# Light-show drone for city displays

**Who needs it and why**
- City events departments want a reusable alternative to fireworks.
- They buy fleets of several hundred by tender. The lowest compliant price wins, and the cities' own crews do the repairs.

**Product**
- A small quadcopter with a coloured light, flown in a swarm along stored paths.

**Targets**
- 3,000 craft a year.
- Fits a 600 x 600 mm launch space, rotors included, and a transport shelf with 150 mm of height.
- At most 1.4 kg with battery and light.
- 20 minutes of flight with the light on.
- Red, green, blue and white light, seen from below and from the side.
- Flies in 8 m/s wind, light rain and air up to 35 °C.

**Must work with**
- Existing effect modules of up to 300 g, which replace the light on four M3 screws at 65 x 40 mm.
- The cities' satellite correction service, for positions to a few centimetres.
- Ground stations on 2.4 GHz (fleet) and 868 MHz (safety).
- USB-C service cables.

**Safety and handling**
- A stop command works even if the flight processor has failed.
- The battery is changed by hand, without tools. The craft will not arm unless the battery is locked in.
- If a level craft drifts into a flat wall, the rotors are not the first thing to touch.
- A crew can replace a broken arm with hand tools while the other arms stay in place.

**Price**
- Tender price of €900 with one battery, which allows about €450 to make it.

---

**Twenty minutes sets the rotors**

I budget 1,350 g with the light, of which the light is 125 g and the battery about 505 g. That is 13.2 N, or 3.3 N a rotor. With a 232 mm propeller the ideal hover power is 3.3^1.5 / √(2 × 1.2 × 0.042) = 19 W a rotor, 76 W in all. At an overall efficiency of 0.43 it becomes 176 W, and light and electronics bring it to 190 W. Four 5.5 Ah cells in series hold 81 Wh. Four fifths of that, 65 Wh, lasts 20.5 minutes. With 4 Ah cells the craft would be some 140 g lighter, but would fly only 17.5 minutes.

A 180 mm propeller would make a smaller craft, but ideal power rises as the diameter falls. The total becomes about 240 W and the flight 16 minutes, so it loses. A larger one would eat into the launch space. At 232 mm the motors sit 179 mm from the centre and the discs pass each other with 21 mm between them.

The motors drive directly. Hover takes 0.05 N m against 0.1 rated. Full throttle at 9,500 rpm takes 0.11 N m for 8.4 N of thrust, so it is for bursts, within the 0.14 peak. On a freshly charged pack a rotor can reach an estimated 11 N, and I size the structure for that. Each speed-controller channel is limited to 12 A, 48 A in all, under the 60 A of the power plug. The two spins have different driving bosses, so a crew can't seat a propeller on the wrong motor.

**Keeping blades off a wall**

Full hoops would protect best. Four of them need about 3 m of moulding, some 80 g at a 20 mm² section, and they catch the wind. Instead I run each arm on past its motor and close it with a 72 mm wide three-pointed plate. The wings of these plates make the craft 500 mm square, while the discs reach only 485 mm. A level craft therefore meets a flat wall with its plates first, by about 7 mm. The sides between the arms stay open, which I accept for walls. To protect hands, the throttle lines stay grounded from power-up until the 868 MHz station arms them with the crew clear. After landing it must ground them again before anyone walks up.

**Arms and decks at this price**

Carbon laminate is the obvious material and the stiffest. I check whether the load needs it. The arm is a 12 mm square tube with a 1 mm wall, gripped up to 102 mm from the motor's axis. 11 N × 102 mm over a section modulus of about 142 mm³ gives 8 MPa. Phenolic laminate, good for about 100 MPa in bending, carries that easily even if a bolt hole triples it, and costs far less, so the price target decides for it. At 7 GPa the arm bends about 0.6 mm under the motor. It also lets radio through, where carbon would screen the aerials.

The same laminate, 1.5 mm thick, makes two decks 20 mm apart. A glass-filled nylon block holds each arm between them. The moment at the block's centre is 11 N × 117 mm = 1.3 N m. Even if the bolts took all of it in tension, over rows 23 mm apart, that would be 28 N a bolt, little for M2.5.

Bolting across a thin tube would crush it. Gluing avoids the bolts but ends repair. I keep the bolts and put a moulded guide inside, with an eye round each of the three inner ones. The eyes are 9.9 mm long in a 10 mm bore and prop the walls. A shelf on the guide holds the motor's wires below the bolts. At the tip, the end plate's own plug does the propping.

**Sky above, light below, battery between**

The satellite antenna needs a clear sky, so it stands on the top deck. A battery up there would be easy to reach but would shade it. The battery slides into a tunnel under the lower deck instead, and the light hangs below that. The four cells stack 40.8 mm high and may swell by a tenth, so a soft pad fills 6.2 mm over them.

A strap would hold the battery, but nothing would prove that it is fastened. I use a thumb latch whose tooth covers 1.8 mm of a lug on the battery. A foam cushion of 34 x 12 mm at about 50 kPa pushes back with 20 N and takes out the end play. A finger on the latch closes a switch only within 3 degrees of shut, and the flight processor refuses to arm without it.

The light has 24 LEDs with four colours each. In strings of three on 11 V, at 20 mA a colour, they take 32 × 0.02 × 11 = 7 W, or about 0.5 A from the battery. A light of 0.9 A, about 13 W, would warm the housing by an estimated 35 K, and the pad would add up to 4 K, so 0.5 A makes 39 × 0.5 / 0.9 = 22 K. The board dims from 55 °C, so dimming would start in air of about 33 °C. I therefore have the board hold all colours together to 0.4 A, about 6 W, at some cost in brightness. A plastic housing would trap even that heat, so the housing is die-cast aluminium with 17 fins, and a soft pad leads the heat from the board into it. The frosted dome stands 13 mm below the rim, so that some of it shows from the side. The housing's cast legs carry the four feet, which saves separate legs but gives a narrow stance. A replacement module needs feet of its own.

**Making 3,000**

The decks are routed and the tubes sawn and drilled in a jig, with no tooling beyond that. Four identical arms mean 12,000 blocks, seats, guides and end plates a year, enough to pay for moulds. Moulds need draft and a tube needs a close fit, so socket and plug each carry eight narrow lands without draft. Pods of weatherproof ASA close the gaps between the arms. The front one opens for the USB-C plug and the side ones hold the aerials.

**Wires, assembly, repair**

Motor wires drop through the seat into the arm and end in a keyed plug at its root. Two battery leads rise at the rear under a hood. Rubber grommets line the holes for the receiver's and the light's leads.

Speed controller and battery bay go on the lower deck first. Then come the finished arms, each on pegs and one toe screw, the flight board, the pods and the top deck with its 24 bolts. Receiver, antenna, light and propellers follow. To change an arm, the crew lifts the top deck, unplugs the receiver's lead and the arm, and undoes the arm's toe screw. The flight board is notched there and stays in.

**Check against the brief**

- Volume: met for the mouldings, since 48 of each arm piece a working day take one mould an hour or two. Assembly hours are to be worked out.
- Launch space: met, 500 x 500 mm. Height: met, 147.5 mm.
- Mass: met by estimate. The pieces add up to about 1,325 g, and some 20 g of wires bring them to 1,345 g, within the budget of 1,350 g. That leaves 50 g to the limit, to be weighed.
- Flight time: not shown. 65 Wh at 190 W lasts 20.5 minutes, but the efficiency of 0.43 is assumed, and below 0.42 the craft falls short. Hover power has to be measured before release. The margin is thin: above about 1,380 g the craft falls short of 20 minutes.
- Modules: missed for those with a flat top or no feet, the rest to be tested one by one. The M3 inserts at 65 x 40 mm fit, but the battery bay hangs 20 mm below them, and a module must bring its own feet. An adapter with legs must repeat the four screw points below the bay, which adds weight. The shelf leaves 28 mm under the bay for adapter and module, so deeper ones must travel detached. With a 300 g module and no adapter the craft weighs 1.53 kg, above the 1.4 kg that it keeps with its own light. Full thrust is then 2.2 times the weight and a flight lasts about 17 minutes. The cities have yet to say whether 1.4 kg and 20 minutes bind here too.
- Light: red, green, blue and white are fitted. How it reads from below at 6 W, and from the side, is to be tested, since the dome is shallow.
- Wind and rain: to be tested.
- 35 °C: met by estimate for the light, held to 0.4 A. The 39 K of housing and pad at 0.9 A become 39 × 0.4 / 0.9 = 17 K, so the board reaches 52 °C and does not dim. The rise is to be measured. How hot cells, motors and speed controller get in such air still needs a sum and a test. A housing that sheds 2.2 times as much would allow 13 W, but would need more LEDs and add weight that the flight can't spare: 50 g costs a minute.
- Positioning and both radio links: fitted, to be tested.
- Independent stop: the 868 MHz radio's own controller can cut the throttle lines. To be tested.
- Battery: tool-free change and lock check, met. A thumb's 7 to 9 N opens the latch, and until its tooth drops it stands 10 degrees open, beyond the switch's 3.
- Wall contact: met when level. Beyond about 10 degrees of lean the blades touch first.
- Arm change: met at nominal sizes, at the cost of 24 bolts. The unplugged connector clears the flight board's notch by only 0.3 mm, which tolerances can use up, so the notch must be cut deeper.
- USB-C: met. The opening of 18 x 7.6 mm takes a plug's grip of 12.35 x 6.5 mm.
- Price: not costed. Parts, moulds and labour have to be set against the €450 before any tender. The phenolic laminate, the jig-drilled tubes and the repeated mouldings serve it.

Two more weak spots remain. The dome clears the ground by 3 mm and the feet stand close together, so the craft wants a flat mat. I must ask whether crews can lay one; if not, the legs must stand wider and the dome needs more clearance. The arms' natural frequencies must be worked out against the rotor speed, about 100 Hz in the hover, and their vibration tested, because this laminate is softer than carbon.

The module adapter is not yet in the model that follows, and is needed before release. Its legs and its depth have to be worked out on the cities' own modules.

design.py (build123d, millimetres) builds the pieces and their assembly, and ends with product, the parts list, where each made piece names the folder of its shop programs. Its other words: bodies: what moves as one, the first standing still; joins: how the copies of a body hold; joints: a tree, each at 0 in the pose drawn; after: joints that move first; holds_by: the pair that keeps a setting, or hand, or load; flexible: thin and springy; stops: copies that meet at the end of a range; followers: pushed along until they touch; springs: their two ends; cables: drawn only; order: each copy with the way it comes from, and how far; show: about six seconds of the product at work; comes_out: pulls right out; yearly: how many are made in a year; spec: the ratings, loads, sizes and flows of such a product; drives: what moves each axis; tools: tool points with their payload; balances: it walks, flies, swims or balances. Part 1 of 3:

FILE: design.py
"""Open-frame quadcopter for swarm light shows. z is up, the battery's grip faces -y, the arms lie on the diagonals."""

from math import atan, copysign, cos, degrees, radians, sin, tan

from build123d import *


UP = (Align.CENTER, Align.CENTER, Align.MIN)
DOWN = (Align.CENTER, Align.CENTER, Align.MAX)
WALL = 1.5  # moulded and cast walls
ROOT_R = 0.5  # inside corners of mouldings
DRAFT, SHOW_DRAFT = 0.5, 1  # on faces that fit, and on faces that show
SHUT_DRAFT = 3  # on the edges of notches and open ends, where a mould's halves shut on each other
M25_CLEAR, M3_CLEAR = 2.8, 3.3
PEG_D, PEG_H, PEG_HOLE = 2, 1.4, 2.2
GROMMET_HOLE, GROMMET_PANEL, GROMMET_BORE, GROMMET_OD, GROMMET_FLANGE = 14, 1.5, 10, 18, 2  # a 6-way JST GH plug passes them

# Rotors and arms
ARM_ANGLES = (-45, 45, 135, 225)  # rotors 1 to 4
SPINS = (1, -1, 1, -1)  # 1: anticlockwise from above
BLADE_ANGLES = (55, 75, 25, 75)
MOTOR_R, TIP_R, ARM_Z = 179, 313, 94
ARM, ARM_R = 12, 1.2
ARM_WALL = 1
ARM_SOCKET, ARM_BORE = ARM + 0.1, ARM - 2 * ARM_WALL
PHASE_D, PHASE_FLAT, PHASE_FLANGE, PHASE_NOSE, PHASE_TAIL, PHASE_SOCKET_L = 8.4, 3.4, 1.2, 2.3, 2.5, 9  # the motor's keyed plug
CONTACT_D, CONTACT_L, CONTACT_R, CONTACT_GRIP = 2, 4.5, 2.4, 0.04

# Centre plates
PLATE_T, DECK_H = 1.5, 20
DECK_Z, ROOF_Z = ARM_Z - DECK_H / 2, ARM_Z + DECK_H / 2
BELLY_Z, TOP_Z = DECK_Z - PLATE_T, ROOF_Z + PLATE_T
PLATE_FLATS, LOBE_R, LOBE_W, PLATE_CORNER = 98, 78, 32, 3
TAIL_Y, TAIL_W, TAIL_TIP = 71, 54, 30  # the bottom plate's tail roofs the bay
NUT_HOLE = 4.2  # for M2.5 captive nuts
POWER_SLOT = (0, 63.8, 21, 9)  # x, y, length, width; the XT60 plug passes it
LAMP_WAY_X = -36.5  # the lamp lead's way down

# Root block
BLOCK_R, POST_PITCH, POST_D, POST_WEB = 62.3, (23, 24), 7.6, 6.2
BLOCK_L, BLOCK_END, BLOCK_SIDE = 30, 3, 2
BLOCK_ROOM = 12.4
BLOCK_POCKET, BLOCK_SHOULDER, BLOCK_PEG_X, LAND_W, LAND_PITCH = 2, 1.3, 8, 1.6, 7.2
TOE_R, TOE_W, TOE_T = 38.5, 8, 2  # the toe's screw holds the arm while the top plate is off
ARM_FROM = BLOCK_R - BLOCK_L / 2 + BLOCK_SHOULDER + PHASE_FLANGE

# Motor seat
SEAT_D, SEAT_L, SEAT_WAIST, SEAT_T, SEAT_CHEEK = 26, 35, 21, 2, 2
SEAT_UNDER, SEAT_SKIRT = 8, 13.5  # the platform's underside over the arm's centre line; the skirt below it
SEAT_ROOM = 17.8  # for the motor screws' heads
SEAT_SCREW = 14
SPIGOT_X, SPIGOT_D, SPIGOT_BORE, SPIGOT_HOLE = 9, 7.2, 5.2, 7.4  # the wires pass it into the tube with their contacts on
MOTOR_Z = ARM_Z + SEAT_UNDER + SEAT_T
ARM_BOLTS_AT = (BLOCK_R, MOTOR_R - SEAT_SCREW, MOTOR_R + SEAT_SCREW)

# Wire guide in each arm
LINER_W, LINER_T, LINER_EYE, LINER_HOLE = ARM_BORE - 0.3, 1, 5.2, 3.1
LINER_PROUD, LINER_RAMP, LINER_FOOT = 0.1, 0.2, 6.2  # the eyes stand proud at both ends, and prop the tube's walls against the cross bolts
LINER_FROM = ARM_FROM + PHASE_TAIL
WIRE_DROP = (ARM_BORE + LINER_EYE) / 4  # the phase wires run this far under the arm's centre line

# End plate
END_T, END_W, END_UP, END_DOWN, END_TOE = 5.5, 72, 47, 10.5, 2
END_NECK, END_SHOULDER, END_HEAD = 17, 12, 9.5
END_BORE, END_EYE, END_EYE_AT = 5.5, 3.5, 42
END_STEP, EYE_BOSS_D, EYE_BOSS_H, EYE_SINK = 0.8, 8.4, 2.5, 0.8
END_RECESS = 1.5  # the inner face is cored to a wall that can be moulded
END_WINDOWS = ([(12, 6.8), (23.2, -1.7), (18.7, -8), (12, 0)], [(10.5, -0.8), (17, -8.7), (10.5, -8.7)], [(24.6, -2.6), (32.4, -8.7), (20.4, -8.7)])
PLUG, PLUG_L, END_BOLT = 9.8, 14, 8
PLUG_LAND_PITCH, PLUG_LEAD, END_WASHER = 4.6, 0.8, (6, 2.7, 0.5)  # the lands lie under the washers
ARM_L = TIP_R + END_RECESS - ARM_FROM

# Motor: 2308 outrunner, heights from its mounting face
BELL_D, DISC_D, BASE_D, BASE_H, BASE_FLOOR = 29, 34, 25, 5.5, 3.5
RING_Z, RING_H, DISC_Z, DISC_LIP, HUB_Z = 6, 9.5, 18, 1, 20
MOTOR_PCD = 16  # four M3
STATOR_D, STATOR_H, STATOR_Z, TUBE_D, SLOTS, POLES = 23, 8, 6.8, 11.5, 12, 14
MAGNET_T, AIR_GAP, COIL_Z = 1.6, 0.3, 4.4
SHAFT_D, BEARING_D, BEARING_H, BEARINGS_Z = 4, 9, 4, (1.5, 12.5)  # 684 ZZ
DRIVE_KEYS, DRIVE_H = {1: (8.5, 7), -1: (9.5, 6.2)}, 2.5  # diameter and flats for each spin: neither propeller seats on the other's motor
STUD_D, STUD_TOP = 5, 32.3
SHANK_D, THREAD_Z = 4.98, 25  # the plain shank centres the propeller's reamed bore
COLLAR_D, COLLAR_Z = 6, 17.5  # the nut clamps propeller and bell on this collar

# Propeller, 232 x 115
PROP_R, HUB_D, HUB_H, PROP_NUT_H = 116, 13, 6.5, 5
EDGE_LAND = 0.7
HUB_RELIEF = HUB_Z + HUB_H - THREAD_Z
# radius, leading edge y and z, trailing edge y and z, crown of the upper face
BLADE = [(3, 4.4, 2.4, -4.4, 2.4, 2.4), (12, 5.5, 3.6, -6, 1.3, 2.3), (21, 8, 4.8, -9.5, -1, 2.1), (31, 10, 5.4, -13, -4.2, 1.9),
         (43, 10.5, 5.5, -14.5, -4.4, 1.7), (56, 10, 5.4, -14, -2.4, 1.5), (70, 8.7, 5.2, -12.3, -0.2, 1.3), (84, 7, 5, -10.5, 1.2, 1.1),
         (97, 4.8, 4.8, -8.7, 2.3, 0.9), (108, 2.2, 4.6, -7.2, 3, 0.7), (PROP_R, -1.5, 4.3, -5.5, 3.7, 0.5)]

# Pods between the arms
POD_IN, POD_KNEE, POD_OUT, POD_W, POD_NOSE, POD_LIFT = 39, 49, 56, 44, 38, 2
POD_BOLT_Y, POD_BOLT_PITCH, POD_BOSS = 43.5, 25, 6.6
POD_PEG_PITCH = 39.6
PORT_X, PORT_W, PORT_Z, PORT_Y = 1, 18, 12.4, 52.5
HOOD_OUT, HOOD_NOSE, HOOD_SLOPE = 70.5, 28, 35

# Antenna
DOME_D, DOME_H, DOME_EDGE = 44.5, 42, 1.5
FLANGE, FLANGE_R, FLANGE_T, DOME_SCREW_R, DOME_SEAT = 50, 11, 3, 25.5, 2
DOME_PEG_X = 23.3
HELIX_BASE, HELIX_D, HELIX_H, HELIX_Z = 40.7, 36, 24, 15
RECEIVER_D, RECEIVER_R, RECEIVER_LIFT, RECEIVER_PLUG_Y = 38, 15.5, 6, 13
COMPASS_AT = (6, -14.5)  # on the receiver, far from the motors' and the battery's leads

# Boards
BOARD_T, STACK = 1.6, 30.5
ESC_W, ESC_L, ESC_LIFT, STACK_POST = 44, 43, 2, 8
PHASE_PAD_X, PHASE_PADS_Y = 20.5, (3.5, 7, 10.5)
XT60, XT60_Y, XT60_PITCH, XT60_DEPTH, XT60_WALL = (15.5, 16, 8.2), 35, 7.2, 7.5, 0.9  # each half's size, and the inlet's mouth
DAMPER_D, DAMPER_NECK, DAMPER_BORE, DAMPER_LIP = 7, 5.2, 4, 1.2
FLIGHT_W, FLIGHT_CORNER, TONGUE_W, TONGUE_Y = 77, 15, 17.2, 53.5
NOTCH_R, NOTCH_W = 32.5, 11  # the flight board leaves each arm's plug and toe screw open from above
ESC_Z = DECK_Z + ESC_LIFT
FLIGHT_Z = ESC_Z + BOARD_T + STACK_POST + DAMPER_LIP
SH_SIDE, GH_SIDE, SH_TOP, GH_TOP = (10, 6.2, 2.9), (10.75, 7, 4.25), (2.9, 4, 5.5), (4.25, 10.75, 5.7)  # JST sockets with their plugs
USB_AT, STATUS_AT, SWITCH_SOCKET_AT = (3, -50.4), (-5.2, -52), (-34.5, 12)
ESC_SOCKET_Y, RECEIVER_SOCKET_Y, LAMP_LEAD_X, AERIAL_X = -38, 31, -34.5, 33.4

# Battery, heights from its underside
PACK_Z, PACK_W, PACK_WALL, TUB_H = 30, 48.22, 1.3, 48.3
PACK_FRONT, PACK_REAR = -59.3, 58
PACK_H = TUB_H + PACK_WALL
NOSE_IN, NOSE_L, RAMP = 2, 3.5, 22  # the rear edges and the rails lead the battery into the bay
RAIL_X, RAIL_W, RAIL_H = 21, 1.4, 2.7  # they run 0.2 under the bottom plate, and keep the lid off its nuts and bolts
CELLS, CELL_W, CELL_L, CELL_T, CELL_Y = 4, 44, 105, 10.2, -58.5  # they leave 6.2 under the lid
TAB_W, TAB_T, TAB_Z, TAB_OUT = 12, 0.2, 2.5, 3
LOOP_H, LOOP_R = 3.6, 0.7  # each tab is 9 long over its gap of 3.1; the top cell's rise of 3.3 takes 4.5
MEMBRANE, MEMBRANE_T, MEMBRANE_Z = (43, 14), 0.2, 8.6  # laps the vents by 2.3 or more
DRAIN_D, DRAIN_X, DRAIN_Y = 2.5, 12, 54  # under the receptacle, through tub and bay
SHIELD, SHIELD_T, SHIELD_CORNER = (43, 40), 0.4, 2
PAD_W, PAD_L, PAD_T, PAD_CORNER = 40, 100, 6.8, 3  # soft, open cells: it gives way as the pouches swell by a tenth
MONITOR_Y, JACK_W, JACK_Z, BLADE_Z = 49.6, 24, 41.5, 44.9
GUIDE_T, GUIDE_X, THRUST_H = 1.6, 20, 3  # ribs in the tub and under the lid take the plug's force off the tabs
CAP_RIM, CAP_FACE, CAP_EDGE = -53.5, -61, 1
GRIP_W, GRIP_HEAD, GRIP_FROM, GRIP_KNEE, GRIP_TOP, GRIP_OUT, GRIP_LEAN = 33, 29, 29, 50, 60, -67, 22
GROOVE_Y, GROOVE_W, GROOVE_DEPTH = -64.4, 2.6, 1.7  # finger grooves in the grip's flanks
PANEL_RIM, PANEL_DEPTH = 2.5, 0.4
VENT_PITCH, VENT_D, VENT_Z, VENT_SLOT_Z = 7.6, 3, 5.4, 10.7
LUG_OUT, LUG_Y, LUG_L, LUG_Z, LUG_H = 25.9, -44.85, 5, 3.2, 4
SEAM_LEDGE = 1.1  # the cap's seat for the lid's end
GATE_X = 18.5  # tub and lid are gated at the rear, beside the plug and 2 clear of the bay's wall
PACK_ROOT_R, SEAM_LEAD = PACK_WALL / 2, 0.5  # inside corners of cap and lid, and the chamfer on tub and lid that clears the cap's

# Bay, heights from its underside
OVERTRAVEL = 0.5  # the battery goes in this far past the latch's tooth, and its cushion pushes it back
BAY_WALL, BAY_ROOM, BAY_FRONT, BAY_REAR = 1.6, 48.92, CAP_RIM + OVERTRAVEL, 62.2
BAY_Z = PACK_Z - BAY_WALL
BAY_H, BAY_W = BELLY_Z - BAY_Z, BAY_ROOM + 2 * BAY_WALL
RIB_W, RIB_T, RIB_DROP, RIBS_Y = 56.5, 2.3, 2.5, (BAY_FRONT + 1.15, -43.55, 37, 51)
BAY_BOSS_AT, BAY_BOSS_D, INSERT_HOLE, INSERT_L = (65, 40), 8.4, 4, 5  # the payload face: four M3 inserts
DOCK_W, DOCK_Z, DOCK_FLOAT, DOCK_GAP, BLADE_L = 24, 41, 0.4, 0.8, 6.6
STEADY_Y, STEADY_L, STEADY_PLAY = (-34, 44), 8, 0.1  # lands on the walls, which leave the battery this much a side
CUSHION, CUSHION_T, CUSHION_Z = (34, 12), 4, 11  # squeezed to 2.6
MOUTH_IN, MOUTH_L = 0.6, 1.5  # lead-in

# Latch, about its pin
LATCH_T, LATCH_TURN, CHEEK_OUT = 6, 20, 33.5
PIVOT = (-30, LUG_Y - LATCH_T / 2, PACK_Z + 15.2)
PIN_D, PIN_HOLE, PIN_L, PIN_GRIP, PIN_GROOVE, CLIP_T = 2, 2.2, 12, 10.3, 1.5, 0.4
SPRING_Z, SPRING_SEAT, SPRING_D, SPRING_WIRE, SPRING_FREE, SPRING_PEG = 12, -8, 4.4, 0.5, 17.5, 3.2
# Tooth, heel, hub, web, spring seat, the nose that takes the thumb's force to the bay's wall, thumb pad
LATCH_OUTLINE = [(5.9, -12), (5.9, -8), (4.3, -8), (4.3, -4), (2.6, 0), (1.8, 2.2), (SPRING_SEAT, 9.3), (SPRING_SEAT, 15.2), (-1.75, 15.2), (-1.75, 17.5), (-9, 17.5), (-12, 17), (-6, -12)]
LATCH_WINDOW = [(-7.2, 5.6), (-3, 2.4), (-2.6, -2.8), (1.8, -3.4), (1.8, -9.6), (-4, -9.6)]
FINGER, FINGER_L, FINGER_AT = 2.2, 11, (-4.1, -10.8)  # it presses the switch while the latch is shut
SKID, SKID_H, SKID_AT = (1.4, 8), 0.4, (2.7, -7.7)  # on the rear face beside the tooth

# Latch switch
SWITCH, SWITCH_Y, PLUNGER_D, PLUNGER_OFF = (13.3, 5.3, 6.5), -35.5, 1.8, 2.85
PLUNGER_RANGE = (-0.7, 1.4)  # from where the shut latch holds it; the contact opens at 0.6
CRADLE_WALL, CRADLE_DEPTH, CRADLE_PLAY = 1.1, 4, 0.1
PLUNGER_X, PLUNGER_Z = PIVOT[0] + FINGER_AT[0] + FINGER / 2, PIVOT[2] + FINGER_AT[1]
SWITCH_X, SWITCH_Z = -25.8, PLUNGER_Z + PLUNGER_OFF

# Lamp, heights from the housing's rim
LAMP_Z, LAMP_W, LAMP_L, LAMP_H, LAMP_CORNER = 16, 94.5, 62.5, 30, 3.5
CAST_DRAFT, LEG_DRAFT, CAST_R = 2, 1.5, 0.8
TROUGH_W, TROUGH_Z = 53.6, 10
FIN_T, FIN_OUT, FIN_PITCH, FINS, LOW_FIN_H = 2.2, 6.5, 5.2, 17, 8.5  # on the rear face
CHIMNEY_BORE, CHIMNEY_H = 13, 31  # shields the lamp's lead on its way up to the bottom plate
FRONT_LEG_X, REAR_LEG_X, LEG_Y = 12, 39, 23  # the front legs stand under the bay; the craft tips at some 19 degrees
PILLAR_D, TAP_DRILL, TAP_DEPTH, DRILL_DEPTH = 6, 2.5, 6.5, 8  # M3
FOOT_D, FOOT_SOLE, FOOT_H, FOOT_SEAT, WASHER_D, WASHER_T = 12, 10, 6, 2.2, 9, 0.8
PILLAR_Z, PILLAR_ROOM, RIB_ROOT = FOOT_H + WASHER_T - LAMP_Z, 8, 3
LAMP_BOARD, BOARD_CORNER, LAMP_BOARD_Z = (87, 55), 2, 5.4
BOARD_SCREWS_AT, BOARD_BOSS_D, BOARD_BOSS_H, BOARD_TAP_DRILL = (26, 20), 5.4, 4.4, 2.05  # M2.5, among the LEDs
LED, LED_X, LED_Y = (5, 5, 1.6), (4.5, 13.5, 22.5), (3.5, 15.7)  # mirrored to all four quarters, under the thermal pad
THERMAL_PAD, THERMAL_T, THERMAL_HOLE = (50, 38), 2, 7  # squeezed to the 1.5 that the bosses leave
BULGE, BULGE_H, BRIM_Z = (84, 52), 14, 1  # the dome stands 13 clear of the housing, and 3 of the ground
SLEEVE_BORE, SLEEVE_D, WEEP_D = 6.4, 9, 1.5
THERMAL_Z = LAMP_BOARD_Z + BOARD_T


def lean(height, angle=DRAFT):
    """How far a drafted wall moves over that height."""
    return height * tan(radians(angle))


def polar(radius, angle, across=0):
    """The plan position of a point that lies across from a radius."""
    a = radians(angle)
    return radius * cos(a) - across * sin(a), radius * sin(a) + across * cos(a)


def corners(width, length):
    return [(sx * width / 2, sy * length / 2) for sx, sy in ((1, -1), (1, 1), (-1, 1), (-1, -1))]


def both_sides(half):
    """A closed outline from its right half."""
    return half + [(-x, y) for x, y in reversed(half)]


def turned(*profile):
    """A solid of revolution about z from (radius, height) points."""
    with BuildPart() as piece:
        with BuildSketch(Plane.XZ):
            Polygon(*profile, align=None)
        revolve(axis=Axis.Z)
    return piece.part


def tube(outside, bore, height):
    return turned((bore / 2, 0), (outside / 2, 0), (outside / 2, height), (bore / 2, height))


BLOCK_BOLTS = [polar(BLOCK_R + x, a, y) for a in ARM_ANGLES for x, y in corners(*POST_PITCH)]
POD_BOLTS = [polar(POD_BOLT_Y, a, s * POD_BOLT_PITCH / 2) for a in range(0, 360, 90) for s in (-1, 1)]
FRAME_BOLTS = BLOCK_BOLTS + POD_BOLTS
TOE_SCREWS = [polar(TOE_R, a) for a in ARM_ANGLES]
DECK_PEGS = [polar(BLOCK_R + s * BLOCK_PEG_X, a) for a in ARM_ANGLES for s in (-1, 1)] + [polar(POD_BOLT_Y, a, s * POD_PEG_PITCH / 2) for a in range(0, 360, 90) for s in (-1, 1)]
ROOF_PEGS = [polar(BLOCK_R, a) for a in ARM_ANGLES] + [polar(POD_BOLT_Y, a) for a in range(0, 360, 90)] + [(s * DOME_PEG_X, 0) for s in (-1, 1)]
DOME_SCREWS = [polar(DOME_SCREW_R, a) for a in ARM_ANGLES]
RECEIVER_POSTS = [polar(RECEIVER_R, a) for a in (30, 150, 270)]
STACK_POSTS, BAY_BOSSES, BOARD_SCREWS = corners(STACK, STACK), corners(*BAY_BOSS_AT), corners(*BOARD_SCREWS_AT)
FRONT_LEGS, REAR_LEGS, DRAINS = ([(s * x, y) for s in (1, -1)] for x, y in ((FRONT_LEG_X, -LEG_Y), (REAR_LEG_X, LEG_Y), (DRAIN_X, DRAIN_Y)))
LAMP_SCREWS = FRONT_LEGS + REAR_LEGS
MOTOR_SCREWS = [polar(MOTOR_PCD / 2, a) for a in ARM_ANGLES]
LAMP_LEDS = [at for x in LED_X for y in LED_Y for at in corners(2 * x, 2 * y)]
CONTACTS = [polar(CONTACT_R, a) for a in (150, 270, 30)]
TABS = [(s * CELL_W / 4, PACK_WALL + k * CELL_T + TAB_Z) for k in range(CELLS) for s in (-1, 1)]
SPRING_WALL = -(BAY_W / 2 - lean(BELLY_Z - PIVOT[2] - SPRING_Z))
SPRING_L = SPRING_WALL - PIVOT[0] - SPRING_SEAT


# ---------------------------------------------------------------- frame

def plate_outline(tail=False):
    with BuildSketch() as outline:
        Rectangle(PLATE_FLATS, PLATE_FLATS)
        for angle in ARM_ANGLES[:2]:
            Rectangle(2 * LOBE_R, LOBE_W, rotation=angle)
        if tail:
            Polygon(*both_sides([(TAIL_W / 2, 0), (TAIL_W / 2, BAY_REAR + 1), (TAIL_TIP / 2, TAIL_Y)]), align=None)
        fillet(outline.vertices(), PLATE_CORNER)
    return outline.sketch


def make_top_plate():
    with BuildPart() as plate:
        extrude(plate_outline(), PLATE_T)
        with BuildSketch():
            for places, d in ((FRAME_BOLTS + RECEIVER_POSTS, M25_CLEAR), (ROOF_PEGS, PEG_HOLE), (DOME_SCREWS, NUT_HOLE)):
                with Locations(*places):
                    Circle(d / 2)
            Circle(GROMMET_HOLE / 2)
        extrude(amount=PLATE_T, mode=Mode.SUBTRACT)
    return plate.part


def make_bottom_plate():
    with BuildPart() as plate:
        extrude(plate_outline(tail=True), PLATE_T)
        with BuildSketch():
            for places, d in ((FRAME_BOLTS + TOE_SCREWS, NUT_HOLE), (STACK_POSTS + BAY_BOSSES, M3_CLEAR), (DECK_PEGS, PEG_HOLE)):  # 30.5 mm board stack
                with Locations(*places):
                    Circle(d / 2)
            with Locations(POWER_SLOT[:2]):
                RectangleRounded(*POWER_SLOT[2:], 2)
            with Locations((LAMP_WAY_X, 0)):
                Circle(GROMMET_HOLE / 2)
        extrude(amount=PLATE_T, mode=Mode.SUBTRACT)
    return plate.part


def make_arm():
    """Square tube along x from its root."""
    with BuildPart() as arm:
        with BuildSketch(Plane.YZ):
            RectangleRounded(ARM, ARM, ARM_R)
            RectangleRounded(ARM_BORE, ARM_BORE, ARM_R - ARM_WALL, mode=Mode.SUBTRACT)
        extrude(amount=ARM_L)
        with BuildSketch(Plane.XZ):
            with Locations(*[(r - ARM_FROM, 0) for r in (*ARM_BOLTS_AT, TIP_R - END_BOLT)]):
                Circle(M25_CLEAR / 2)
        extrude(amount=ARM, both=True, mode=Mode.SUBTRACT)
        with Locations((MOTOR_R + SPIGOT_X - ARM_FROM, 0, 0)):
            Cylinder(SPIGOT_HOLE / 2, ARM, align=UP, mode=Mode.SUBTRACT)
    return arm.part


def make_wire_guide():
    """Lies in the arm, x outward from the plug's tail and y up. Each cross bolt passes inside a closed eye, and the shelf keeps the wires under the eyes."""
    root, inner, outer = eyes = [(r - LINER_FROM, 0) for r in ARM_BOLTS_AT]
    with BuildPart() as guide:
        with BuildSketch() as cheeks:  # they centre the eyes in the bore, and the plug pushes the first to its depth
            for start, end in ((0, root[0] + LINER_EYE), (inner[0] - LINER_EYE, outer[0] + LINER_EYE)):
                with Locations((start, 0)):
                    Rectangle(end - start, LINER_W, align=(Align.MIN, Align.CENTER))
            chamfer(cheeks.vertices(), 1)
        extrude(amount=LINER_T)
        with BuildSketch():
            with Locations((root[0], 0.1 - LINER_EYE / 2)):
                Rectangle(inner[0] - root[0], LINER_T + 2 * lean(LINER_W), align=(Align.MIN, Align.MIN))
        extrude(amount=LINER_W, taper=DRAFT)
        with Locations(*eyes):
            bore, tip, low, high = LINER_HOLE / 2, LINER_EYE / 2 - lean(LINER_W), -LINER_PROUD, LINER_W + LINER_PROUD
            add(turned((0, 0), (LINER_EYE / 2, 0), (tip, LINER_W), (tip - LINER_RAMP, high), (0, high)))
            Cone(LINER_FOOT / 2, LINER_FOOT / 2 + LINER_RAMP, LINER_PROUD, align=DOWN)
            add(turned((0, low), (bore + 0.5, low), (bore + lean(LINER_W), low + 0.5), (bore, high), (0, high)), mode=Mode.SUBTRACT)
    return guide.part


def peg(way=1):
    """Locates a moulding in a plate's hole; it points up, or with -1 down."""
    return turned((0, 0), (PEG_D / 2, 0), (PEG_D / 2, way * (PEG_H - 0.5)), (PEG_D / 2 - 0.35, way * PEG_H), (0, way * PEG_H))


def phase_key(play=0):
    """The flatted round of the motor's plug."""
    with BuildSketch() as key:
        Circle(PHASE_D / 2 + play)
        with Locations((0, PHASE_FLAT + play)):
            Rectangle(PHASE_D, PHASE_D, align=(Align.CENTER, Align.MIN), mode=Mode.SUBTRACT)
    return key.sketch


def bolt_hole():
    """Through a moulding between the plates; two drafted pins meet halfway."""
    waist, mouth = M25_CLEAR / 2, M25_CLEAR / 2 + lean(DECK_H / 2)
    return turned((0, 0), (mouth, 0), (waist, DECK_H / 2), (mouth, DECK_H), (0, DECK_H))


def block_pocket(bosses):
    """Cores the block's underside, round the bosses of its pegs."""
    with BuildPart() as pocket:
        with BuildSketch():
            RectangleRounded(BLOCK_L - 2 * BLOCK_END, BLOCK_ROOM, 1)
            with Locations(*[(x, 0) for x in bosses]):
                Circle(0.8 * PEG_D, mode=Mode.SUBTRACT)
        extrude(amount=BLOCK_POCKET, taper=2)
    return pocket.part


def block_socket():
    """The room for the tube, which eight narrow lands without draft grip free of play, and the window in the shoulder for the motor's plug."""
    mouth, depth = Plane((BLOCK_L / 2, 0, DECK_H / 2), x_dir=(0, 1, 0), z_dir=(1, 0, 0)), BLOCK_L - BLOCK_SHOULDER
    width = ARM_SOCKET + 2 * lean(depth)
    with BuildPart() as socket:
        with BuildSketch(mouth):
            RectangleRounded(width, width, 1.2)
        extrude(amount=-depth, taper=DRAFT)
        with BuildSketch(mouth):
            with PolarLocations(ARM / 2, 4), GridLocations(0, LAND_PITCH, 1, 2):
                Rectangle(1, LAND_W, align=(Align.MIN, Align.CENTER))
        extrude(amount=-depth, mode=Mode.SUBTRACT)
        with BuildSketch(mouth):  # lead-in
            RectangleRounded(ARM + 1.6, ARM + 1.6, 1.8)
        extrude(amount=-1.6, taper=30)
        with BuildSketch(mouth.offset(-depth)):
            add(phase_key(0.1))
        extrude(amount=-BLOCK_SHOULDER)
    return socket.part


def make_root_block():
    """A closed socket for the arm, pegged to both plates. The tube stops on the plug's flange, and that on the shoulder."""
    with BuildPart() as block:
        with BuildSketch():
            Rectangle(BLOCK_L, BLOCK_ROOM + 2 * BLOCK_SIDE)
            with GridLocations(BLOCK_L - POST_WEB, 0, 2, 1):
                Rectangle(POST_WEB, POST_PITCH[1])
        extrude(amount=DECK_H, taper=DRAFT)
        with Locations(*corners(*POST_PITCH)):
            Cone(POST_D / 2, POST_D / 2 - lean(DECK_H), DECK_H, align=UP)
            add(bolt_hole(), mode=Mode.SUBTRACT)
        with BuildSketch():
            SlotCenterPoint((-BLOCK_L / 2, 0), (TOE_R - BLOCK_R, 0), TOE_W)
            with Locations((TOE_R - BLOCK_R, 0)):
                Circle(M25_CLEAR / 2, mode=Mode.SUBTRACT)
        extrude(amount=TOE_T)
        add(block_pocket((-BLOCK_PEG_X, BLOCK_PEG_X)), mode=Mode.SUBTRACT)
        with Locations(Pos(0, 0, DECK_H) * Rot(180, 0, 0)):
            add(block_pocket((0,)), mode=Mode.SUBTRACT)
        add(block_socket(), mode=Mode.SUBTRACT)
        with Locations((0, 0, DECK_H / 2)):
            Cylinder(M25_CLEAR / 2, LOBE_W, rotation=(90, 0, 0), mode=Mode.SUBTRACT)
        with GridLocations(2 * BLOCK_PEG_X, 0, 2, 1):
            add(peg(-1))
        with Locations((0, 0, DECK_H)):
            add(peg())
    return block.part


def make_motor_seat():
    """A saddle on the arm, from the platform's underside."""
    gap = SEAT_UNDER - ARM / 2
    with BuildPart() as seat:
        with BuildSketch():
            RectangleRounded(SEAT_L, ARM_SOCKET + 2 * SEAT_CHEEK, 1)
        extrude(amount=-SEAT_SKIRT, taper=DRAFT)
        with BuildSketch():
            RectangleRounded(SEAT_WAIST, SEAT_WAIST, 4.8)
        extrude(amount=-SEAT_SKIRT, taper=DRAFT)
        with BuildSketch(Plane.XY.offset(-SEAT_SKIRT)):
            RectangleRounded(SEAT_ROOM + 0.2, SEAT_ROOM + 0.2, 3.2)
        extrude(amount=SEAT_SKIRT, taper=DRAFT, mode=Mode.SUBTRACT)
        with BuildSketch(Plane.YZ):  # the arm's channel, with a lead-in
            half = ARM_SOCKET / 2
            Polygon(*both_sides([(half + 0.5, -SEAT_SKIRT), (half + lean(SEAT_SKIRT - gap - 1), 1 - SEAT_SKIRT), (half, -gap)]), align=None)
        extrude(amount=SEAT_L, both=True, mode=Mode.SUBTRACT)
        Cone(SEAT_D / 2, BASE_D / 2, SEAT_T, align=UP)
        with Locations((SPIGOT_X, 0, 0)):
            Cone(SPIGOT_D / 2 - 0.1, SPIGOT_D / 2, gap + ARM_WALL, align=DOWN)
            Cylinder(SPIGOT_BORE / 2, 2 * SEAT_UNDER, mode=Mode.SUBTRACT)
        with Locations(*MOTOR_SCREWS):
            Cylinder(M3_CLEAR / 2, SEAT_T, align=UP, mode=Mode.SUBTRACT)
        Cylinder(3.5, SEAT_T, align=UP, mode=Mode.SUBTRACT)  # clears the shaft's end and drains the motor
        with Locations(*[(s * SEAT_SCREW, 0, -SEAT_UNDER) for s in (-1, 1)]):
            Cylinder(M25_CLEAR / 2, SEAT_D, rotation=(90, 0, 0), mode=Mode.SUBTRACT)
    return seat.part


def end_recess():
    neck, head = END_NECK / 2 - WALL - 0.2, END_HEAD / 2 - WALL - 0.1
    with BuildPart() as recess:
        with BuildSketch() as outline:
            Polygon(*both_sides([(neck + 1.6, WALL - END_DOWN), (neck + 1.6, END_SHOULDER - 3), (neck, END_SHOULDER - 1), (head, END_UP - WALL)]), align=None)
            fillet(outline.vertices(), 0.8)
        extrude(amount=END_RECESS, taper=5)
    return recess.part


def plug_lands():
    tip, top = END_RECESS - PLUG_L + 0.5, ARM_BORE / 2
    with BuildPart() as land:
        with BuildSketch(Plane.XZ):
            Polygon((top - 1, END_RECESS), (top, END_RECESS), (top, tip + PLUG_LEAD), (top - 0.3, tip), (top - 1, tip), align=None)
        extrude(amount=LAND_W / 2, both=True)
    with BuildPart() as lands:
        with PolarLocations(0, 4), GridLocations(0, PLUG_LAND_PITCH, 1, 2):
            add(land.part)
    return lands.part


def make_end_plate():
    """Three-pointed guard, from its inner face; z runs outward along the arm."""
    with BuildPart() as plate:
        with BuildSketch() as outline:
            Polygon(*both_sides([(END_W / 2, -END_DOWN), (END_W / 2, END_TOE - END_DOWN), (END_NECK / 2, END_SHOULDER), (END_HEAD / 2, END_UP)]), align=None)
            fillet(outline.vertices().filter_by(lambda v: v.Y < 0), 0.8)
            fillet(outline.vertices().filter_by(lambda v: v.Y > 0), 2.5)
        extrude(amount=END_T, taper=SHOW_DRAFT)
        with BuildSketch(Plane.XY.offset(END_T)) as windows:
            for window in END_WINDOWS:
                Polygon(*window, align=None)
            fillet(windows.vertices(), 0.6)
            mirror(about=Plane.YZ)
        extrude(amount=-END_T, taper=SHOW_DRAFT, mode=Mode.SUBTRACT)
        with BuildSketch(Plane.XY.offset(END_T)):  # the spine stands proud of the wings, and ends in a round
            Rectangle(END_W + 2, 2 * END_UP)
            with Locations((0, END_UP / 2)):
                SlotCenterToCenter(END_UP, END_NECK + 0.6, rotation=90, mode=Mode.SUBTRACT)
        extrude(amount=-END_STEP, mode=Mode.SUBTRACT)
        add(end_recess(), mode=Mode.SUBTRACT)
        with BuildSketch(Plane.XY.offset(END_RECESS)):
            RectangleRounded(PLUG, PLUG, 1.5)
        extrude(amount=-PLUG_L, taper=DRAFT)
        chamfer(plate.edges().group_by(Axis.Z)[0], 0.5)
        add(plug_lands())
        with Locations((0, 0, END_T)):
            depth = END_T - END_RECESS + PLUG_L
            Cone(END_BORE / 2 - lean(depth), END_BORE / 2, depth, align=DOWN, mode=Mode.SUBTRACT)
        with Locations((0, END_EYE_AT, 0)):
            add(turned((0, -EYE_BOSS_H), (EYE_BOSS_D / 2 - 0.3, -EYE_BOSS_H), (EYE_BOSS_D / 2, 0), (EYE_BOSS_D / 2, END_RECESS), (0, END_RECESS)))
            eye = END_EYE / 2
            add(turned((0, -EYE_BOSS_H), (eye - 0.1, -EYE_BOSS_H), (eye, END_T - EYE_SINK), (eye + EYE_SINK, END_T), (0, END_T)), mode=Mode.SUBTRACT)
        with Locations((0, 0, -END_BOLT)):
            Cylinder(M25_CLEAR / 2, ARM, rotation=(0, 90, 0), mode=Mode.SUBTRACT)
    return plate.part


def pod_body(inset=0, hood=False):
    """A pod's outside, or with an inset its room, which is open below and toward the boards; y runs outward."""
    half = [(POD_W / 2 - inset, POD_IN - inset), (POD_W / 2 - inset, POD_KNEE - inset / 5), (POD_NOSE / 2 - inset * 2 / 3, POD_OUT - inset)]
    if hood:
        half = half[:2] + [(HOOD_NOSE / 2 - inset * 2 / 3, HOOD_OUT - inset)]
    with BuildPart() as body:
        with BuildSketch() as outline:
            Polygon(*both_sides(half), align=None)
            fillet(outline.vertices().filter_by(lambda v: v.Y > POD_IN), 3 - inset)
        extrude(amount=DECK_H - inset, taper=SHOW_DRAFT)
        if hood:
            slope = Plane((0, POD_OUT - 1, DECK_H), z_dir=(0, sin(radians(HOOD_SLOPE)), cos(radians(HOOD_SLOPE))))
            split(bisect_by=slope.offset(-inset), keep=Keep.BOTTOM)
            if inset:
                fillet(body.edges().filter_by(lambda e: e.center().Y > POD_IN + 1 and min(v.Z for v in e.vertices()) > 1), WALL / 2)
        else:
            rim = body.edges().group_by(Axis.Z)[-1].filter_by(lambda e: e.center().Y > POD_IN + 1)
            chamfer(rim, ROOT_R if inset else 0.8)
        split(bisect_by=Plane((0, POD_IN, 0), z_dir=(0, 1, -lean(1, SHUT_DRAFT))), keep=Keep.TOP)  # the open end leans back
    return body.part


def pod_lift():
    """What is cut from under a pod's nose, where cooling air passes."""
    with BuildPart() as lift:
        with BuildSketch(Plane.YZ):
            Polygon((POD_KNEE - POD_LIFT, 0), (POD_OUT + POD_LIFT, 0), (POD_OUT + 1, POD_LIFT), (POD_KNEE, POD_LIFT), align=None)
        extrude(amount=POD_W, both=True)
    return lift.part


def pod_port():
    """Takes a USB-C plug's grip, 12.35 x 6.5."""
    with BuildPart() as port:
        with BuildSketch(Plane.XY.offset(DECK_H)):
            with Locations((-PORT_X, PORT_Y)):
                Rectangle(PORT_W, 6, align=(Align.CENTER, Align.MIN))
        extrude(amount=PORT_Z - DECK_H, taper=2)
    return port.part


def pod(hood=False, port=False):
    with BuildPart() as shell:
        add(pod_body(hood=hood))
        add(pod_body(WALL, hood), mode=Mode.SUBTRACT)
        if not hood:
            add(pod_lift(), mode=Mode.SUBTRACT)
        with BuildSketch(Plane.XY.offset(DECK_H - WALL)):  # ribs from the bosses to the end walls
            with GridLocations((POD_BOLT_PITCH + POD_W) / 2 - 1, 0, 2, 1), Locations((0, POD_BOLT_Y)):
                Rectangle((POD_W - POD_BOLT_PITCH) / 2 - 1, 1.2)
        extrude(amount=-DECK_H / 2, taper=DRAFT)
        with Locations(*[(s * POD_BOLT_PITCH / 2, POD_BOLT_Y) for s in (-1, 1)]):
            Cone(POD_BOSS / 2 - lean(DECK_H), POD_BOSS / 2, DECK_H - WALL, align=UP)
            add(bolt_hole(), mode=Mode.SUBTRACT)
        with Locations(*[(s * POD_PEG_PITCH / 2, POD_BOLT_Y) for s in (-1, 1)]):  # pegged to both plates
            Cone(0.7 * PEG_D, 0.7 * PEG_D + lean(DECK_H), DECK_H - WALL, align=UP)
            add(peg(-1))
        with Locations((0, POD_BOLT_Y, DECK_H)):
            add(peg())
        if port:
            add(pod_port(), mode=Mode.SUBTRACT)
    return shell.part


def make_side_pod():
    return pod()


def make_front_pod():
    return pod(port=True)


def make_tail_hood():
    return pod(hood=True)


def dome_room():
    radius, height = DOME_D / 2 - WALL, DOME_H - WALL
    with BuildPart() as room:
        Cone(radius, radius - lean(height, SHOW_DRAFT), height, align=UP)
        fillet(room.edges().group_by(Axis.Z)[-1], ROOT_R)
    return room.part


def make_antenna_cover():
    with BuildPart() as cover:
        Cone(DOME_D / 2, DOME_D / 2 - lean(DOME_H, SHOW_DRAFT), DOME_H, align=UP)
        fillet(cover.edges().group_by(Axis.Z)[-1], DOME_EDGE)
        with BuildSketch():
            RectangleRounded(FLANGE, FLANGE, FLANGE_R)
        extrude(amount=FLANGE_T, taper=15)
        add(dome_room(), mode=Mode.SUBTRACT)
        with BuildSketch(Plane.XY.offset(DOME_H - WALL)):  # eight ribs seat the helix's base
            with PolarLocations(DOME_D / 2 - WALL - 1, 8):
                Rectangle(2.6, 1.6)
        extrude(amount=HELIX_Z + WALL - DOME_H, taper=DRAFT)
        with Locations(*DOME_SCREWS):
            Cylinder(M25_CLEAR / 2, FLANGE_T, align=UP, mode=Mode.SUBTRACT)
            with Locations((0, 0, DOME_SEAT)):
                Cone(2.6, 2.7, FLANGE_T - DOME_SEAT, align=UP, mode=Mode.SUBTRACT)
        with GridLocations(2 * DOME_PEG_X, 0, 2, 1):
            add(peg(-1))
    return cover.part


# ---------------------------------------------------------------- propellers

def blade_section(radius, lead_y, lead_z, trail_y, trail_z, crown):
    """A flat-bottomed aerofoil, with a land at each edge."""
    land = EDGE_LAND / 2
    upper = [(lead_y + (trail_y - lead_y) * t, lead_z + (trail_z - lead_z) * t + land + crown * h) for t, h in ((0, 0), (0.12, 0.66), (0.35, 1), (0.68, 0.68), (1, 0))]
    with BuildSketch(Plane.YZ.offset(radius)) as section:
        with BuildLine():
            Spline(*upper)
            Polyline(upper[-1], (trail_y, trail_z - land), (lead_y, lead_z - land), upper[0])
        make_face()
    return section.sketch


def propeller(spin, bore=STUD_D):
    """Reamed, then balanced on its bore to 0.1 g mm by scraping the heavier blade's underside."""
    key_d, key_flats = DRIVE_KEYS[spin]
    with BuildPart() as piece:
        blade = loft([blade_section(*row) for row in BLADE])
        add(blade.rotate(Axis.Z, 180))
        add(turned((0, 0), (HUB_D / 2 - 0.1, 0), (HUB_D / 2, 1.5), (HUB_D / 2, 3.3), (HUB_D / 2 - 0.1, HUB_H), (0, HUB_H)))
        Cylinder(bore / 2, HUB_H, align=UP, mode=Mode.SUBTRACT)
        with Locations((0, 0, HUB_H)):  # clears the stud's thread
            Cylinder(STUD_D / 2 + 0.2, HUB_RELIEF, align=DOWN, mode=Mode.SUBTRACT)
        with BuildSketch():  # takes the bell's driving flats
            Circle(key_d / 2 + 0.1)
            Rectangle(HUB_D, key_flats + 0.25, mode=Mode.INTERSECT)
        extrude(amount=DRIVE_H + 0.2, mode=Mode.SUBTRACT)
        if spin < 0:
            mirror(about=Plane.XZ, mode=Mode.REPLACE)
    return piece.part


def make_propeller_ccw():
    return propeller(1)


def make_propeller_cw():
    return propeller(-1)


# ---------------------------------------------------------------- bay and latch

def bay_lands(side):
    """Two lands on one wall; they are ramped both ways, and follow the tub's draft."""
    face, back = (side * (PACK_W / 2 + out - lean(TUB_H + BAY_WALL)) for out in (STEADY_PLAY, STEADY_PLAY + 0.5))
    with BuildPart() as lands:
        with BuildSketch():
            with Locations(*[(0, y) for y in STEADY_Y]):
                Polygon((face, -STEADY_L / 4), (back, -STEADY_L / 2), (back, STEADY_L / 2), (face, STEADY_L / 4), align=None)
        extrude(amount=BAY_H + 1, dir=(side * lean(1), 0, 1))
    return lands.part


def bay_room():
    with BuildPart() as room:
        with BuildSketch(Plane.XY.offset(BAY_H)):
            with Locations((0, BAY_REAR - BAY_WALL)):
                Rectangle(BAY_ROOM, BAY_REAR - BAY_FRONT, align=(Align.CENTER, Align.MAX))
        extrude(amount=BAY_WALL - BAY_H, taper=DRAFT)
        fillet(room.edges().filter_by(lambda e: e.center().Z < BAY_H - 1), ROOT_R)
        with BuildSketch(Plane.XZ.offset(-BAY_FRONT)):  # the mouth's lead-in
            half = BAY_ROOM / 2 + MOUTH_IN
            Polygon(*both_sides([(half - lean(BAY_H), BAY_WALL - MOUTH_IN), (half, BAY_H + 2)]), align=None)
        extrude(amount=-2 * MOUTH_L, taper=degrees(atan(MOUTH_IN / MOUTH_L)))
        add([bay_lands(side) for side in (-1, 1)], mode=Mode.SUBTRACT)
    return room.part


def lug_way():
    """The slot in the bay's left wall for the battery's lug and the latch's tooth."""
    with BuildPart() as way:
        with BuildSketch(Plane.XZ.offset(-BAY_FRONT)):
            with Locations((-LUG_OUT - 0.8, PACK_Z - BAY_Z + LUG_Z - 2)):
                Rectangle(3.4, LUG_H + 3, align=(Align.MIN, Align.MIN))
        extrude(amount=BAY_FRONT - LUG_Y - LUG_L - OVERTRAVEL / 2, taper=DRAFT)
    return way.part


def bay_notches():
    with BuildPart() as notches:
        with BuildSketch(Plane.XY.offset(BAY_H)):  # under the frame's captive nuts
            with Locations(*[at for at in BLOCK_BOLTS if abs(at[0]) < RIB_W / 2]):
                Rectangle(16, 8)
            with Locations(*TOE_SCREWS):
                RectangleRounded(8, 7.6, 2.5)
        extrude(amount=-2.4, taper=10)
        with BuildSketch(Plane.XY.offset(BAY_H)):  # the battery plug slides down this one
            with Locations((0, BAY_REAR)):
                Rectangle(DOCK_W + 2 * DOCK_FLOAT + 2 * lean(BAY_H - DOCK_Z, SHUT_DRAFT), 8)
        extrude(amount=DOCK_Z - DOCK_FLOAT - BAY_H, taper=SHUT_DRAFT)
    return notches.part


def switch_cradle():
    """A pocket on the left wall, behind the latch, in which the switch is bedded."""
    floor = Plane((SWITCH_X, SWITCH_Y, SWITCH_Z - BAY_Z), x_dir=(0, 0, 1), z_dir=(-1, 0, 0))
    length, width = (size + CRADLE_PLAY for size in SWITCH[:2])
    with BuildPart() as cradle:
        with BuildSketch(floor.offset(-0.5)):
            RectangleRounded(length + 2 * CRADLE_WALL + 0.2, width + 2 * CRADLE_WALL + 0.2, CRADLE_WALL)
        extrude(amount=CRADLE_DEPTH + 0.5, taper=DRAFT)
        with BuildSketch(floor):
            Rectangle(length, width)
        extrude(amount=CRADLE_DEPTH, taper=-DRAFT, mode=Mode.SUBTRACT)
        chamfer(cradle.faces().sort_by(Axis.X)[0].inner_wires()[0].edges(), 0.3)
    return cradle.part


def make_bay():
    """Ribbed tunnel for the battery; the bottom plate is its roof."""
    rim = Plane.XY.offset(BAY_H)
    pivot_z, boss_h, seat = PIVOT[2] - BAY_Z, BELLY_Z - LAMP_Z - LAMP_H, INSERT_HOLE / 2
    with BuildPart() as bay:
        with BuildSketch(rim):
            with Locations((0, BAY_FRONT + 0.5)):
                Rectangle(BAY_W, BAY_REAR - BAY_FRONT - 0.5, align=(Align.CENTER, Align.MIN))
        extrude(amount=-BAY_H, taper=DRAFT)
        with BuildSketch(rim):
            with Locations(*[(0, y) for y in RIBS_Y]):
                Rectangle(RIB_W, RIB_T)
            with Locations(*[(-CHEEK_OUT, y) for y in RIBS_Y[:2]]):  # the first two are the latch's cheeks
                Rectangle(CHEEK_OUT, RIB_T, align=(Align.MIN, Align.CENTER))
        extrude(amount=-BAY_H - RIB_DROP, taper=DRAFT)
        with BuildSketch(Plane.XZ):
            Polygon((-CHEEK_OUT, pivot_z - 5), (-CHEEK_OUT, -RIB_DROP), (0.4 - RIB_W / 2, -RIB_DROP), align=None)
        extrude(amount=-BAY_FRONT, mode=Mode.SUBTRACT)
        with BuildSketch(rim):
            with GridLocations(0, BAY_BOSS_AT[1], 1, 2):
                Rectangle(BAY_BOSS_AT[0], 2.4)
        extrude(amount=-boss_h, taper=DRAFT)
        with Locations(*[(x, y, BAY_H) for x, y in BAY_BOSSES]):
            Cone(BAY_BOSS_D / 2 - lean(boss_h), BAY_BOSS_D / 2, boss_h, align=DOWN)
            add(turned((0, 0), (seat, 0), (seat - lean(boss_h / 2), -boss_h / 2), (seat, -boss_h), (0, -boss_h)), mode=Mode.SUBTRACT)
        add(bay_room(), mode=Mode.SUBTRACT)
        add(lug_way(), mode=Mode.SUBTRACT)
        add(bay_notches(), mode=Mode.SUBTRACT)
        add(switch_cradle())
        with Locations(*DRAINS):
            Cylinder(DRAIN_D / 2 + 0.3, BAY_WALL, align=UP, mode=Mode.SUBTRACT)
        with Locations((SPRING_WALL + 0.2, PIVOT[1], pivot_z + SPRING_Z)):
            Cone(SPRING_PEG / 2, SPRING_PEG / 2 - 0.3, 2.2, rotation=(0, -90, 0), align=UP)
        with Locations((PIVOT[0], PIVOT[1], pivot_z)):
            Cylinder(PIN_HOLE / 2, PIN_L, rotation=(90, 0, 0), mode=Mode.SUBTRACT)
    return bay.part

def make_latch():
    """A rocker about z: against spring and cushion, 7 to 9 N on its top swing the tooth, which covers 1.8 of the lug, 1.3 clear of it.

    The switch closes only within 3 degrees of shut. While the blades touch and the tooth hasn't dropped, the lug holds the latch 10 degrees open.
    """
    with BuildPart() as latch:
        with BuildSketch() as outline:
            Polygon(*LATCH_OUTLINE, align=None)
            fillet(outline.vertices().filter_by(lambda v: v.X < 0), 0.7)
        extrude(amount=LATCH_T / 2, both=True)
        with BuildSketch() as window:
            Polygon(*LATCH_WINDOW, align=None)
            fillet(window.vertices(), 0.8)
            Circle(PIN_HOLE / 2)
        extrude(amount=LATCH_T / 2, both=True, mode=Mode.SUBTRACT)
        with BuildSketch(Plane.XZ.offset(7)):  # lead-in on the tooth
            tip = LATCH_OUTLINE[0][0]
            Polygon((tip, LATCH_T / 2), (tip - 1.6, LATCH_T / 2), (tip, LATCH_T / 2 - 3), align=None)
        extrude(amount=6, mode=Mode.SUBTRACT)
        with Locations((SPRING_SEAT, SPRING_Z, 0)):
            Cone(SPRING_PEG / 2, SPRING_PEG / 2 - 0.5, 2, rotation=(0, 90, 0), align=UP)
        with BuildSketch(Plane.XY.offset(-LATCH_T / 2)):
            with Locations(FINGER_AT):
                RectangleRounded(FINGER + 2 * lean(SWITCH_Y - LUG_Y), FINGER + 2 * lean(SWITCH_Y - LUG_Y), 0.4)
        extrude(amount=-FINGER_L, taper=DRAFT)
        with BuildSketch(Plane.XY.offset(-LATCH_T / 2)):  # the skid runs on the rear cheek, so that the lug can't drag the tooth along and gets past it within the overtravel
            with Locations(SKID_AT):
                RectangleRounded(*SKID, ROOT_R)
        extrude(amount=-SKID_H, taper=15)
    return latch.part


def make_latch_spring():
    with BuildPart() as spring:
        Cylinder(SPRING_D / 2, SPRING_L, align=UP)
        Cylinder(SPRING_D / 2 - SPRING_WIRE, SPRING_L, align=UP, mode=Mode.SUBTRACT)
    return spring.part


def make_battery_cushion():
    """Microcellular urethane, 50 kPa as squeezed: its 20 N keep the lug on the tooth, and swing the battery onto a land at each end."""
    with BuildPart() as cushion:
        with BuildSketch():
            RectangleRounded(*CUSHION, SHIELD_CORNER)
        extrude(amount=CUSHION_T)
    return cushion.part


# ---------------------------------------------------------------- battery

def pack_plan(inset=0):
    """The battery from above, running on past its front; with an inset its room, which is open there."""
    with BuildSketch() as plan:
        Polygon(*both_sides([(PACK_W / 2, PACK_FRONT - 1 - 2 * inset), (PACK_W / 2, PACK_REAR - NOSE_L), (PACK_W / 2 - NOSE_IN, PACK_REAR)]), align=None)
        if inset:
            offset(amount=-inset, kind=Kind.INTERSECTION)
        fillet(plan.vertices().filter_by(lambda v: v.Y > 0), 2.12 - inset)
    return plan.sketch


def tub_body(inset=0):
    """The tub's outside, or with an inset its room."""
    chin = Plane((0, PACK_REAR - lean(TUB_H) - NOSE_L, 0), z_dir=(0, -NOSE_IN, NOSE_L))
    with BuildPart() as body:
        with BuildSketch(Plane.XY.offset(TUB_H)):
            add(pack_plan(inset))
        extrude(amount=inset - TUB_H, taper=DRAFT)
        fillet(body.edges().group_by(Axis.Z)[0].filter_by(lambda e: e.center().Y > PACK_FRONT + 1), ROOT_R if inset else PACK_WALL)
        split(bisect_by=chin.offset(inset), keep=Keep.TOP)
    return body.part


def tub_room():
    with BuildPart() as room:
        add(tub_body(PACK_WALL))
        with BuildSketch(Plane.XY.offset(PACK_WALL - ROOT_R)):  # a pair of ribs on each wall guides the monitor board
            with Locations((0, MONITOR_Y + BOARD_T / 2)), GridLocations(2 * GUIDE_X + 4, BOARD_T + 0.1 + GUIDE_T, 2, 2):
                Rectangle(4, GUIDE_T)
        extrude(amount=TUB_H - 2 * PACK_WALL, taper=DRAFT, mode=Mode.SUBTRACT)
        with BuildSketch(Plane.XY.offset(TUB_H)):  # notch for the receptacle
            with Locations((0, PACK_REAR)):
                Rectangle(JACK_W + 1, 6)
        extrude(amount=JACK_Z - TUB_H, taper=SHUT_DRAFT)
    return room.part


def make_battery_tub():
    with BuildPart() as tub:
        add(tub_body())
        split(bisect_by=Plane.XZ.offset(-PACK_FRONT), keep=Keep.BOTTOM)  # square, so that the cap's weld closes all round
        chamfer(tub.faces().sort_by(Axis.Y)[0].edges().sort_by(Axis.Z)[:-1], SEAM_LEAD)
        with BuildSketch(Plane.XY.offset(LUG_Z)):  # the latch drops in front of this lug
            root = -PACK_W / 2 + PACK_WALL / 2
            Polygon((root, LUG_Y), (root, LUG_Y + LUG_L + 0.5), (-LUG_OUT, LUG_Y + 1.5), (-LUG_OUT, LUG_Y), align=None)
        extrude(amount=LUG_H)
        add(tub_room(), mode=Mode.SUBTRACT)
        with Locations(*DRAINS):
            Cylinder(DRAIN_D / 2, 2 * PACK_WALL, align=UP, mode=Mode.SUBTRACT)
    return tub.part


def make_battery_lid():
    with BuildPart() as lid:
        extrude(pack_plan(), PACK_WALL, taper=3)
        split(bisect_by=Plane.XZ.offset(-PACK_FRONT), keep=Keep.BOTTOM)
        chamfer(lid.edges().group_by(Axis.Z)[-1] + lid.faces().sort_by(Axis.Y)[0].edges().group_by(Axis.Z)[1], SEAM_LEAD)
        with BuildSketch(Plane.XY.offset(PACK_WALL)):
            with GridLocations(2 * RAIL_X, 0, 2, 1), Locations((0, (CAP_RIM + PACK_REAR) / 2)):
                SlotOverall(PACK_REAR - CAP_RIM - 3, RAIL_W, rotation=90)
        extrude(amount=RAIL_H, taper=3)
        fillet(lid.edges(Select.LAST).group_by(Axis.Z)[0], PACK_ROOT_R)
        split(bisect_by=Plane((0, PACK_REAR, PACK_WALL / 2), z_dir=(0, sin(radians(RAMP)), cos(radians(RAMP)))), keep=Keep.BOTTOM)
        with BuildSketch():  # tongues locate it in the tub for welding
            with GridLocations(PACK_W - 2 * PACK_WALL - 1.5, 0, 2, 1):
                Rectangle(1.2, 2 * (CELL_Y + CELL_L))
        extrude(amount=-0.9, taper=3)
        with BuildSketch():  # backs the monitor board behind its receptacle
            with Locations((0, MONITOR_Y)):
                Rectangle(JACK_W + 8, GUIDE_T, align=(Align.CENTER, Align.MAX))
        extrude(amount=-THRUST_H, taper=SHOW_DRAFT)
        fillet(lid.edges(Select.LAST).group_by(Axis.Z)[-1], PACK_ROOT_R)
    return lid.part


def cap_room():
    """The room in the cap for the tub's end, and the two hollows of its grip."""
    with BuildPart() as hook:
        with BuildSketch(Plane.XZ.offset(-CAP_FACE - WALL)):
            Polygon(*both_sides([(GRIP_W / 2 - WALL - 0.3, PACK_H + WALL), (GRIP_HEAD / 2 - WALL, GRIP_TOP - WALL)]), align=None)
        extrude(amount=CAP_FACE - GRIP_OUT, taper=2)
        split(bisect_by=grip_slope().offset(-WALL), keep=Keep.BOTTOM)
        fillet(hook.edges() - hook.faces().sort_by(Axis.Y)[-1].edges(), PACK_ROOT_R)
    with BuildPart() as hollow:
        with BuildSketch(Plane.XZ.offset(-PACK_FRONT)):
            with Locations((0, GRIP_FROM + WALL)):
                Rectangle(GRIP_W - 2 * GROOVE_DEPTH - 2 * PACK_WALL, PACK_H - SEAM_LEDGE - GRIP_FROM - WALL, align=(Align.CENTER, Align.MIN))
        extrude(amount=PACK_FRONT - GRIP_OUT - WALL, taper=2)
        fillet(hollow.edges() - hollow.edges().group_by(Axis.Y)[-1], PACK_ROOT_R)
    with BuildPart() as room:
        with BuildSketch(Plane.XZ.offset(-CAP_RIM)):
            with Locations((0, PACK_H / 2)):
                Rectangle(PACK_W + 0.4, PACK_H + 0.4)
        extrude(amount=CAP_RIM - PACK_FRONT, taper=DRAFT)
        fillet(room.edges() - room.edges().group_by(Axis.Y)[-1], PACK_ROOT_R)
        add([hollow.part, hook.part])
    return room.part


def grip_slope():
    return Plane((0, GRIP_OUT, GRIP_KNEE), z_dir=(0, -cos(radians(GRIP_LEAN)), sin(radians(GRIP_LEAN))))


def grip_groove(side):
    with BuildPart() as groove:
        with BuildSketch(Plane.YZ.offset(side * GRIP_W / 2)):
            with Locations((GROOVE_Y, (GRIP_FROM + GRIP_KNEE) / 2)):
                RectangleRounded(GROOVE_W, GRIP_KNEE - GRIP_FROM - 2 * WALL, 0.8)
        extrude(amount=-side * GROOVE_DEPTH, taper=2)
    return groove.part


def make_battery_cap():
    parting = Plane.XZ.offset(-CAP_FACE - CAP_EDGE)
    with BuildPart() as cap:
        with BuildSketch(parting, mode=Mode.PRIVATE) as outline:
            with Locations((0, PACK_H / 2)):
                RectangleRounded(PACK_W + 2 * WALL, PACK_H + 2 * WALL, 2)
        extrude(outline.sketch, CAP_FACE + CAP_EDGE - CAP_RIM, taper=DRAFT)
        extrude(outline.sketch, CAP_EDGE, taper=45)
        with BuildSketch(parting) as grip:
            Polygon(*both_sides([(GRIP_W / 2, GRIP_FROM), (GRIP_W / 2, GRIP_KNEE), (GRIP_HEAD / 2, GRIP_TOP)]), align=None)
            fillet(grip.vertices(), WALL)
        extrude(amount=CAP_FACE + CAP_EDGE - GRIP_OUT, taper=2)
        split(bisect_by=grip_slope(), keep=Keep.BOTTOM)
        add([grip_groove(side) for side in (-1, 1)], mode=Mode.SUBTRACT)
        with BuildSketch(Plane.XZ.offset(-GRIP_OUT)):  # sunk panel
            with Locations((0, (GRIP_FROM + GRIP_KNEE) / 2)):
                RectangleRounded(GRIP_W - 2 * PANEL_RIM, GRIP_KNEE - GRIP_FROM - 2 * PANEL_RIM, 1)
        extrude(amount=-PANEL_DEPTH, taper=15, mode=Mode.SUBTRACT)
        with BuildSketch(Plane.XZ.offset(-CAP_FACE)):  # ribs beside the vents
            with GridLocations(GRIP_W + 6, 0, 2, 1), Locations((0, PACK_H / 2)):
                SlotOverall(PACK_H - 1, WALL, rotation=90)
        extrude(amount=2, taper=3)
        add(cap_room(), mode=Mode.SUBTRACT)
        with BuildSketch(Plane.XZ.offset(-CAP_FACE)):
            with GridLocations(VENT_PITCH, 0, 5, 1):
                with Locations((0, VENT_Z)):
                    Circle(VENT_D / 2)
                with Locations((0, VENT_SLOT_Z)):
                    SlotOverall(VENT_PITCH - 2, 1.4)
        extrude(amount=CAP_FACE - PACK_FRONT, mode=Mode.SUBTRACT)
    return cap.part


def make_cell_pad():
    with BuildPart() as pad:
        with BuildSketch():
            RectangleRounded(PAD_W, PAD_L, PAD_CORNER)
        extrude(amount=PAD_T)
    return pad.part


def make_vent_membrane():
    """Sealed to the cap all round the vents: it lets gas out and no rain in."""
    with BuildPart() as membrane:
        with BuildSketch():
            RectangleRounded(*MEMBRANE, SHIELD_CORNER)
        extrude(amount=MEMBRANE_T)
    return membrane.part


def make_cell_shield():
    """Backs the membrane, and keeps whatever is poked through the cap's vents off the pouches."""
    with BuildPart() as shield:
        with BuildSketch():
            RectangleRounded(*SHIELD, SHIELD_CORNER)
        extrude(amount=SHIELD_T)
    return shield.part


# ---------------------------------------------------------------- lamp

def lamp_body(inset=0):
    """The lamp housing's outside, or with an inset its room: a box with a trough for the bay."""
    floor, half = TROUGH_Z - inset, TROUGH_W / 2 + inset
    with BuildPart() as body:
        with BuildSketch():
            RectangleRounded(LAMP_W - 2 * inset, LAMP_L - 2 * inset, LAMP_CORNER - inset)
        extrude(amount=LAMP_H - inset, taper=CAST_DRAFT)
        with BuildSketch(Plane.XZ) as trough:
            Polygon(*both_sides([(half - lean(LAMP_H - floor, CAST_DRAFT), floor), (half, LAMP_H)]), align=None)
            fillet(trough.vertices().group_by(Axis.Y)[0], CAST_R + inset)
        extrude(amount=LAMP_L, both=True, mode=Mode.SUBTRACT)
        rims = body.edges().filter_by(lambda e: e.center().Z > floor - 0.1 and abs(e.center().X) < half + 0.1 and abs(e.center().Y) > 1)
        fillet(rims + body.edges().group_by(Axis.Z)[-1], CAST_R)
    return body.part
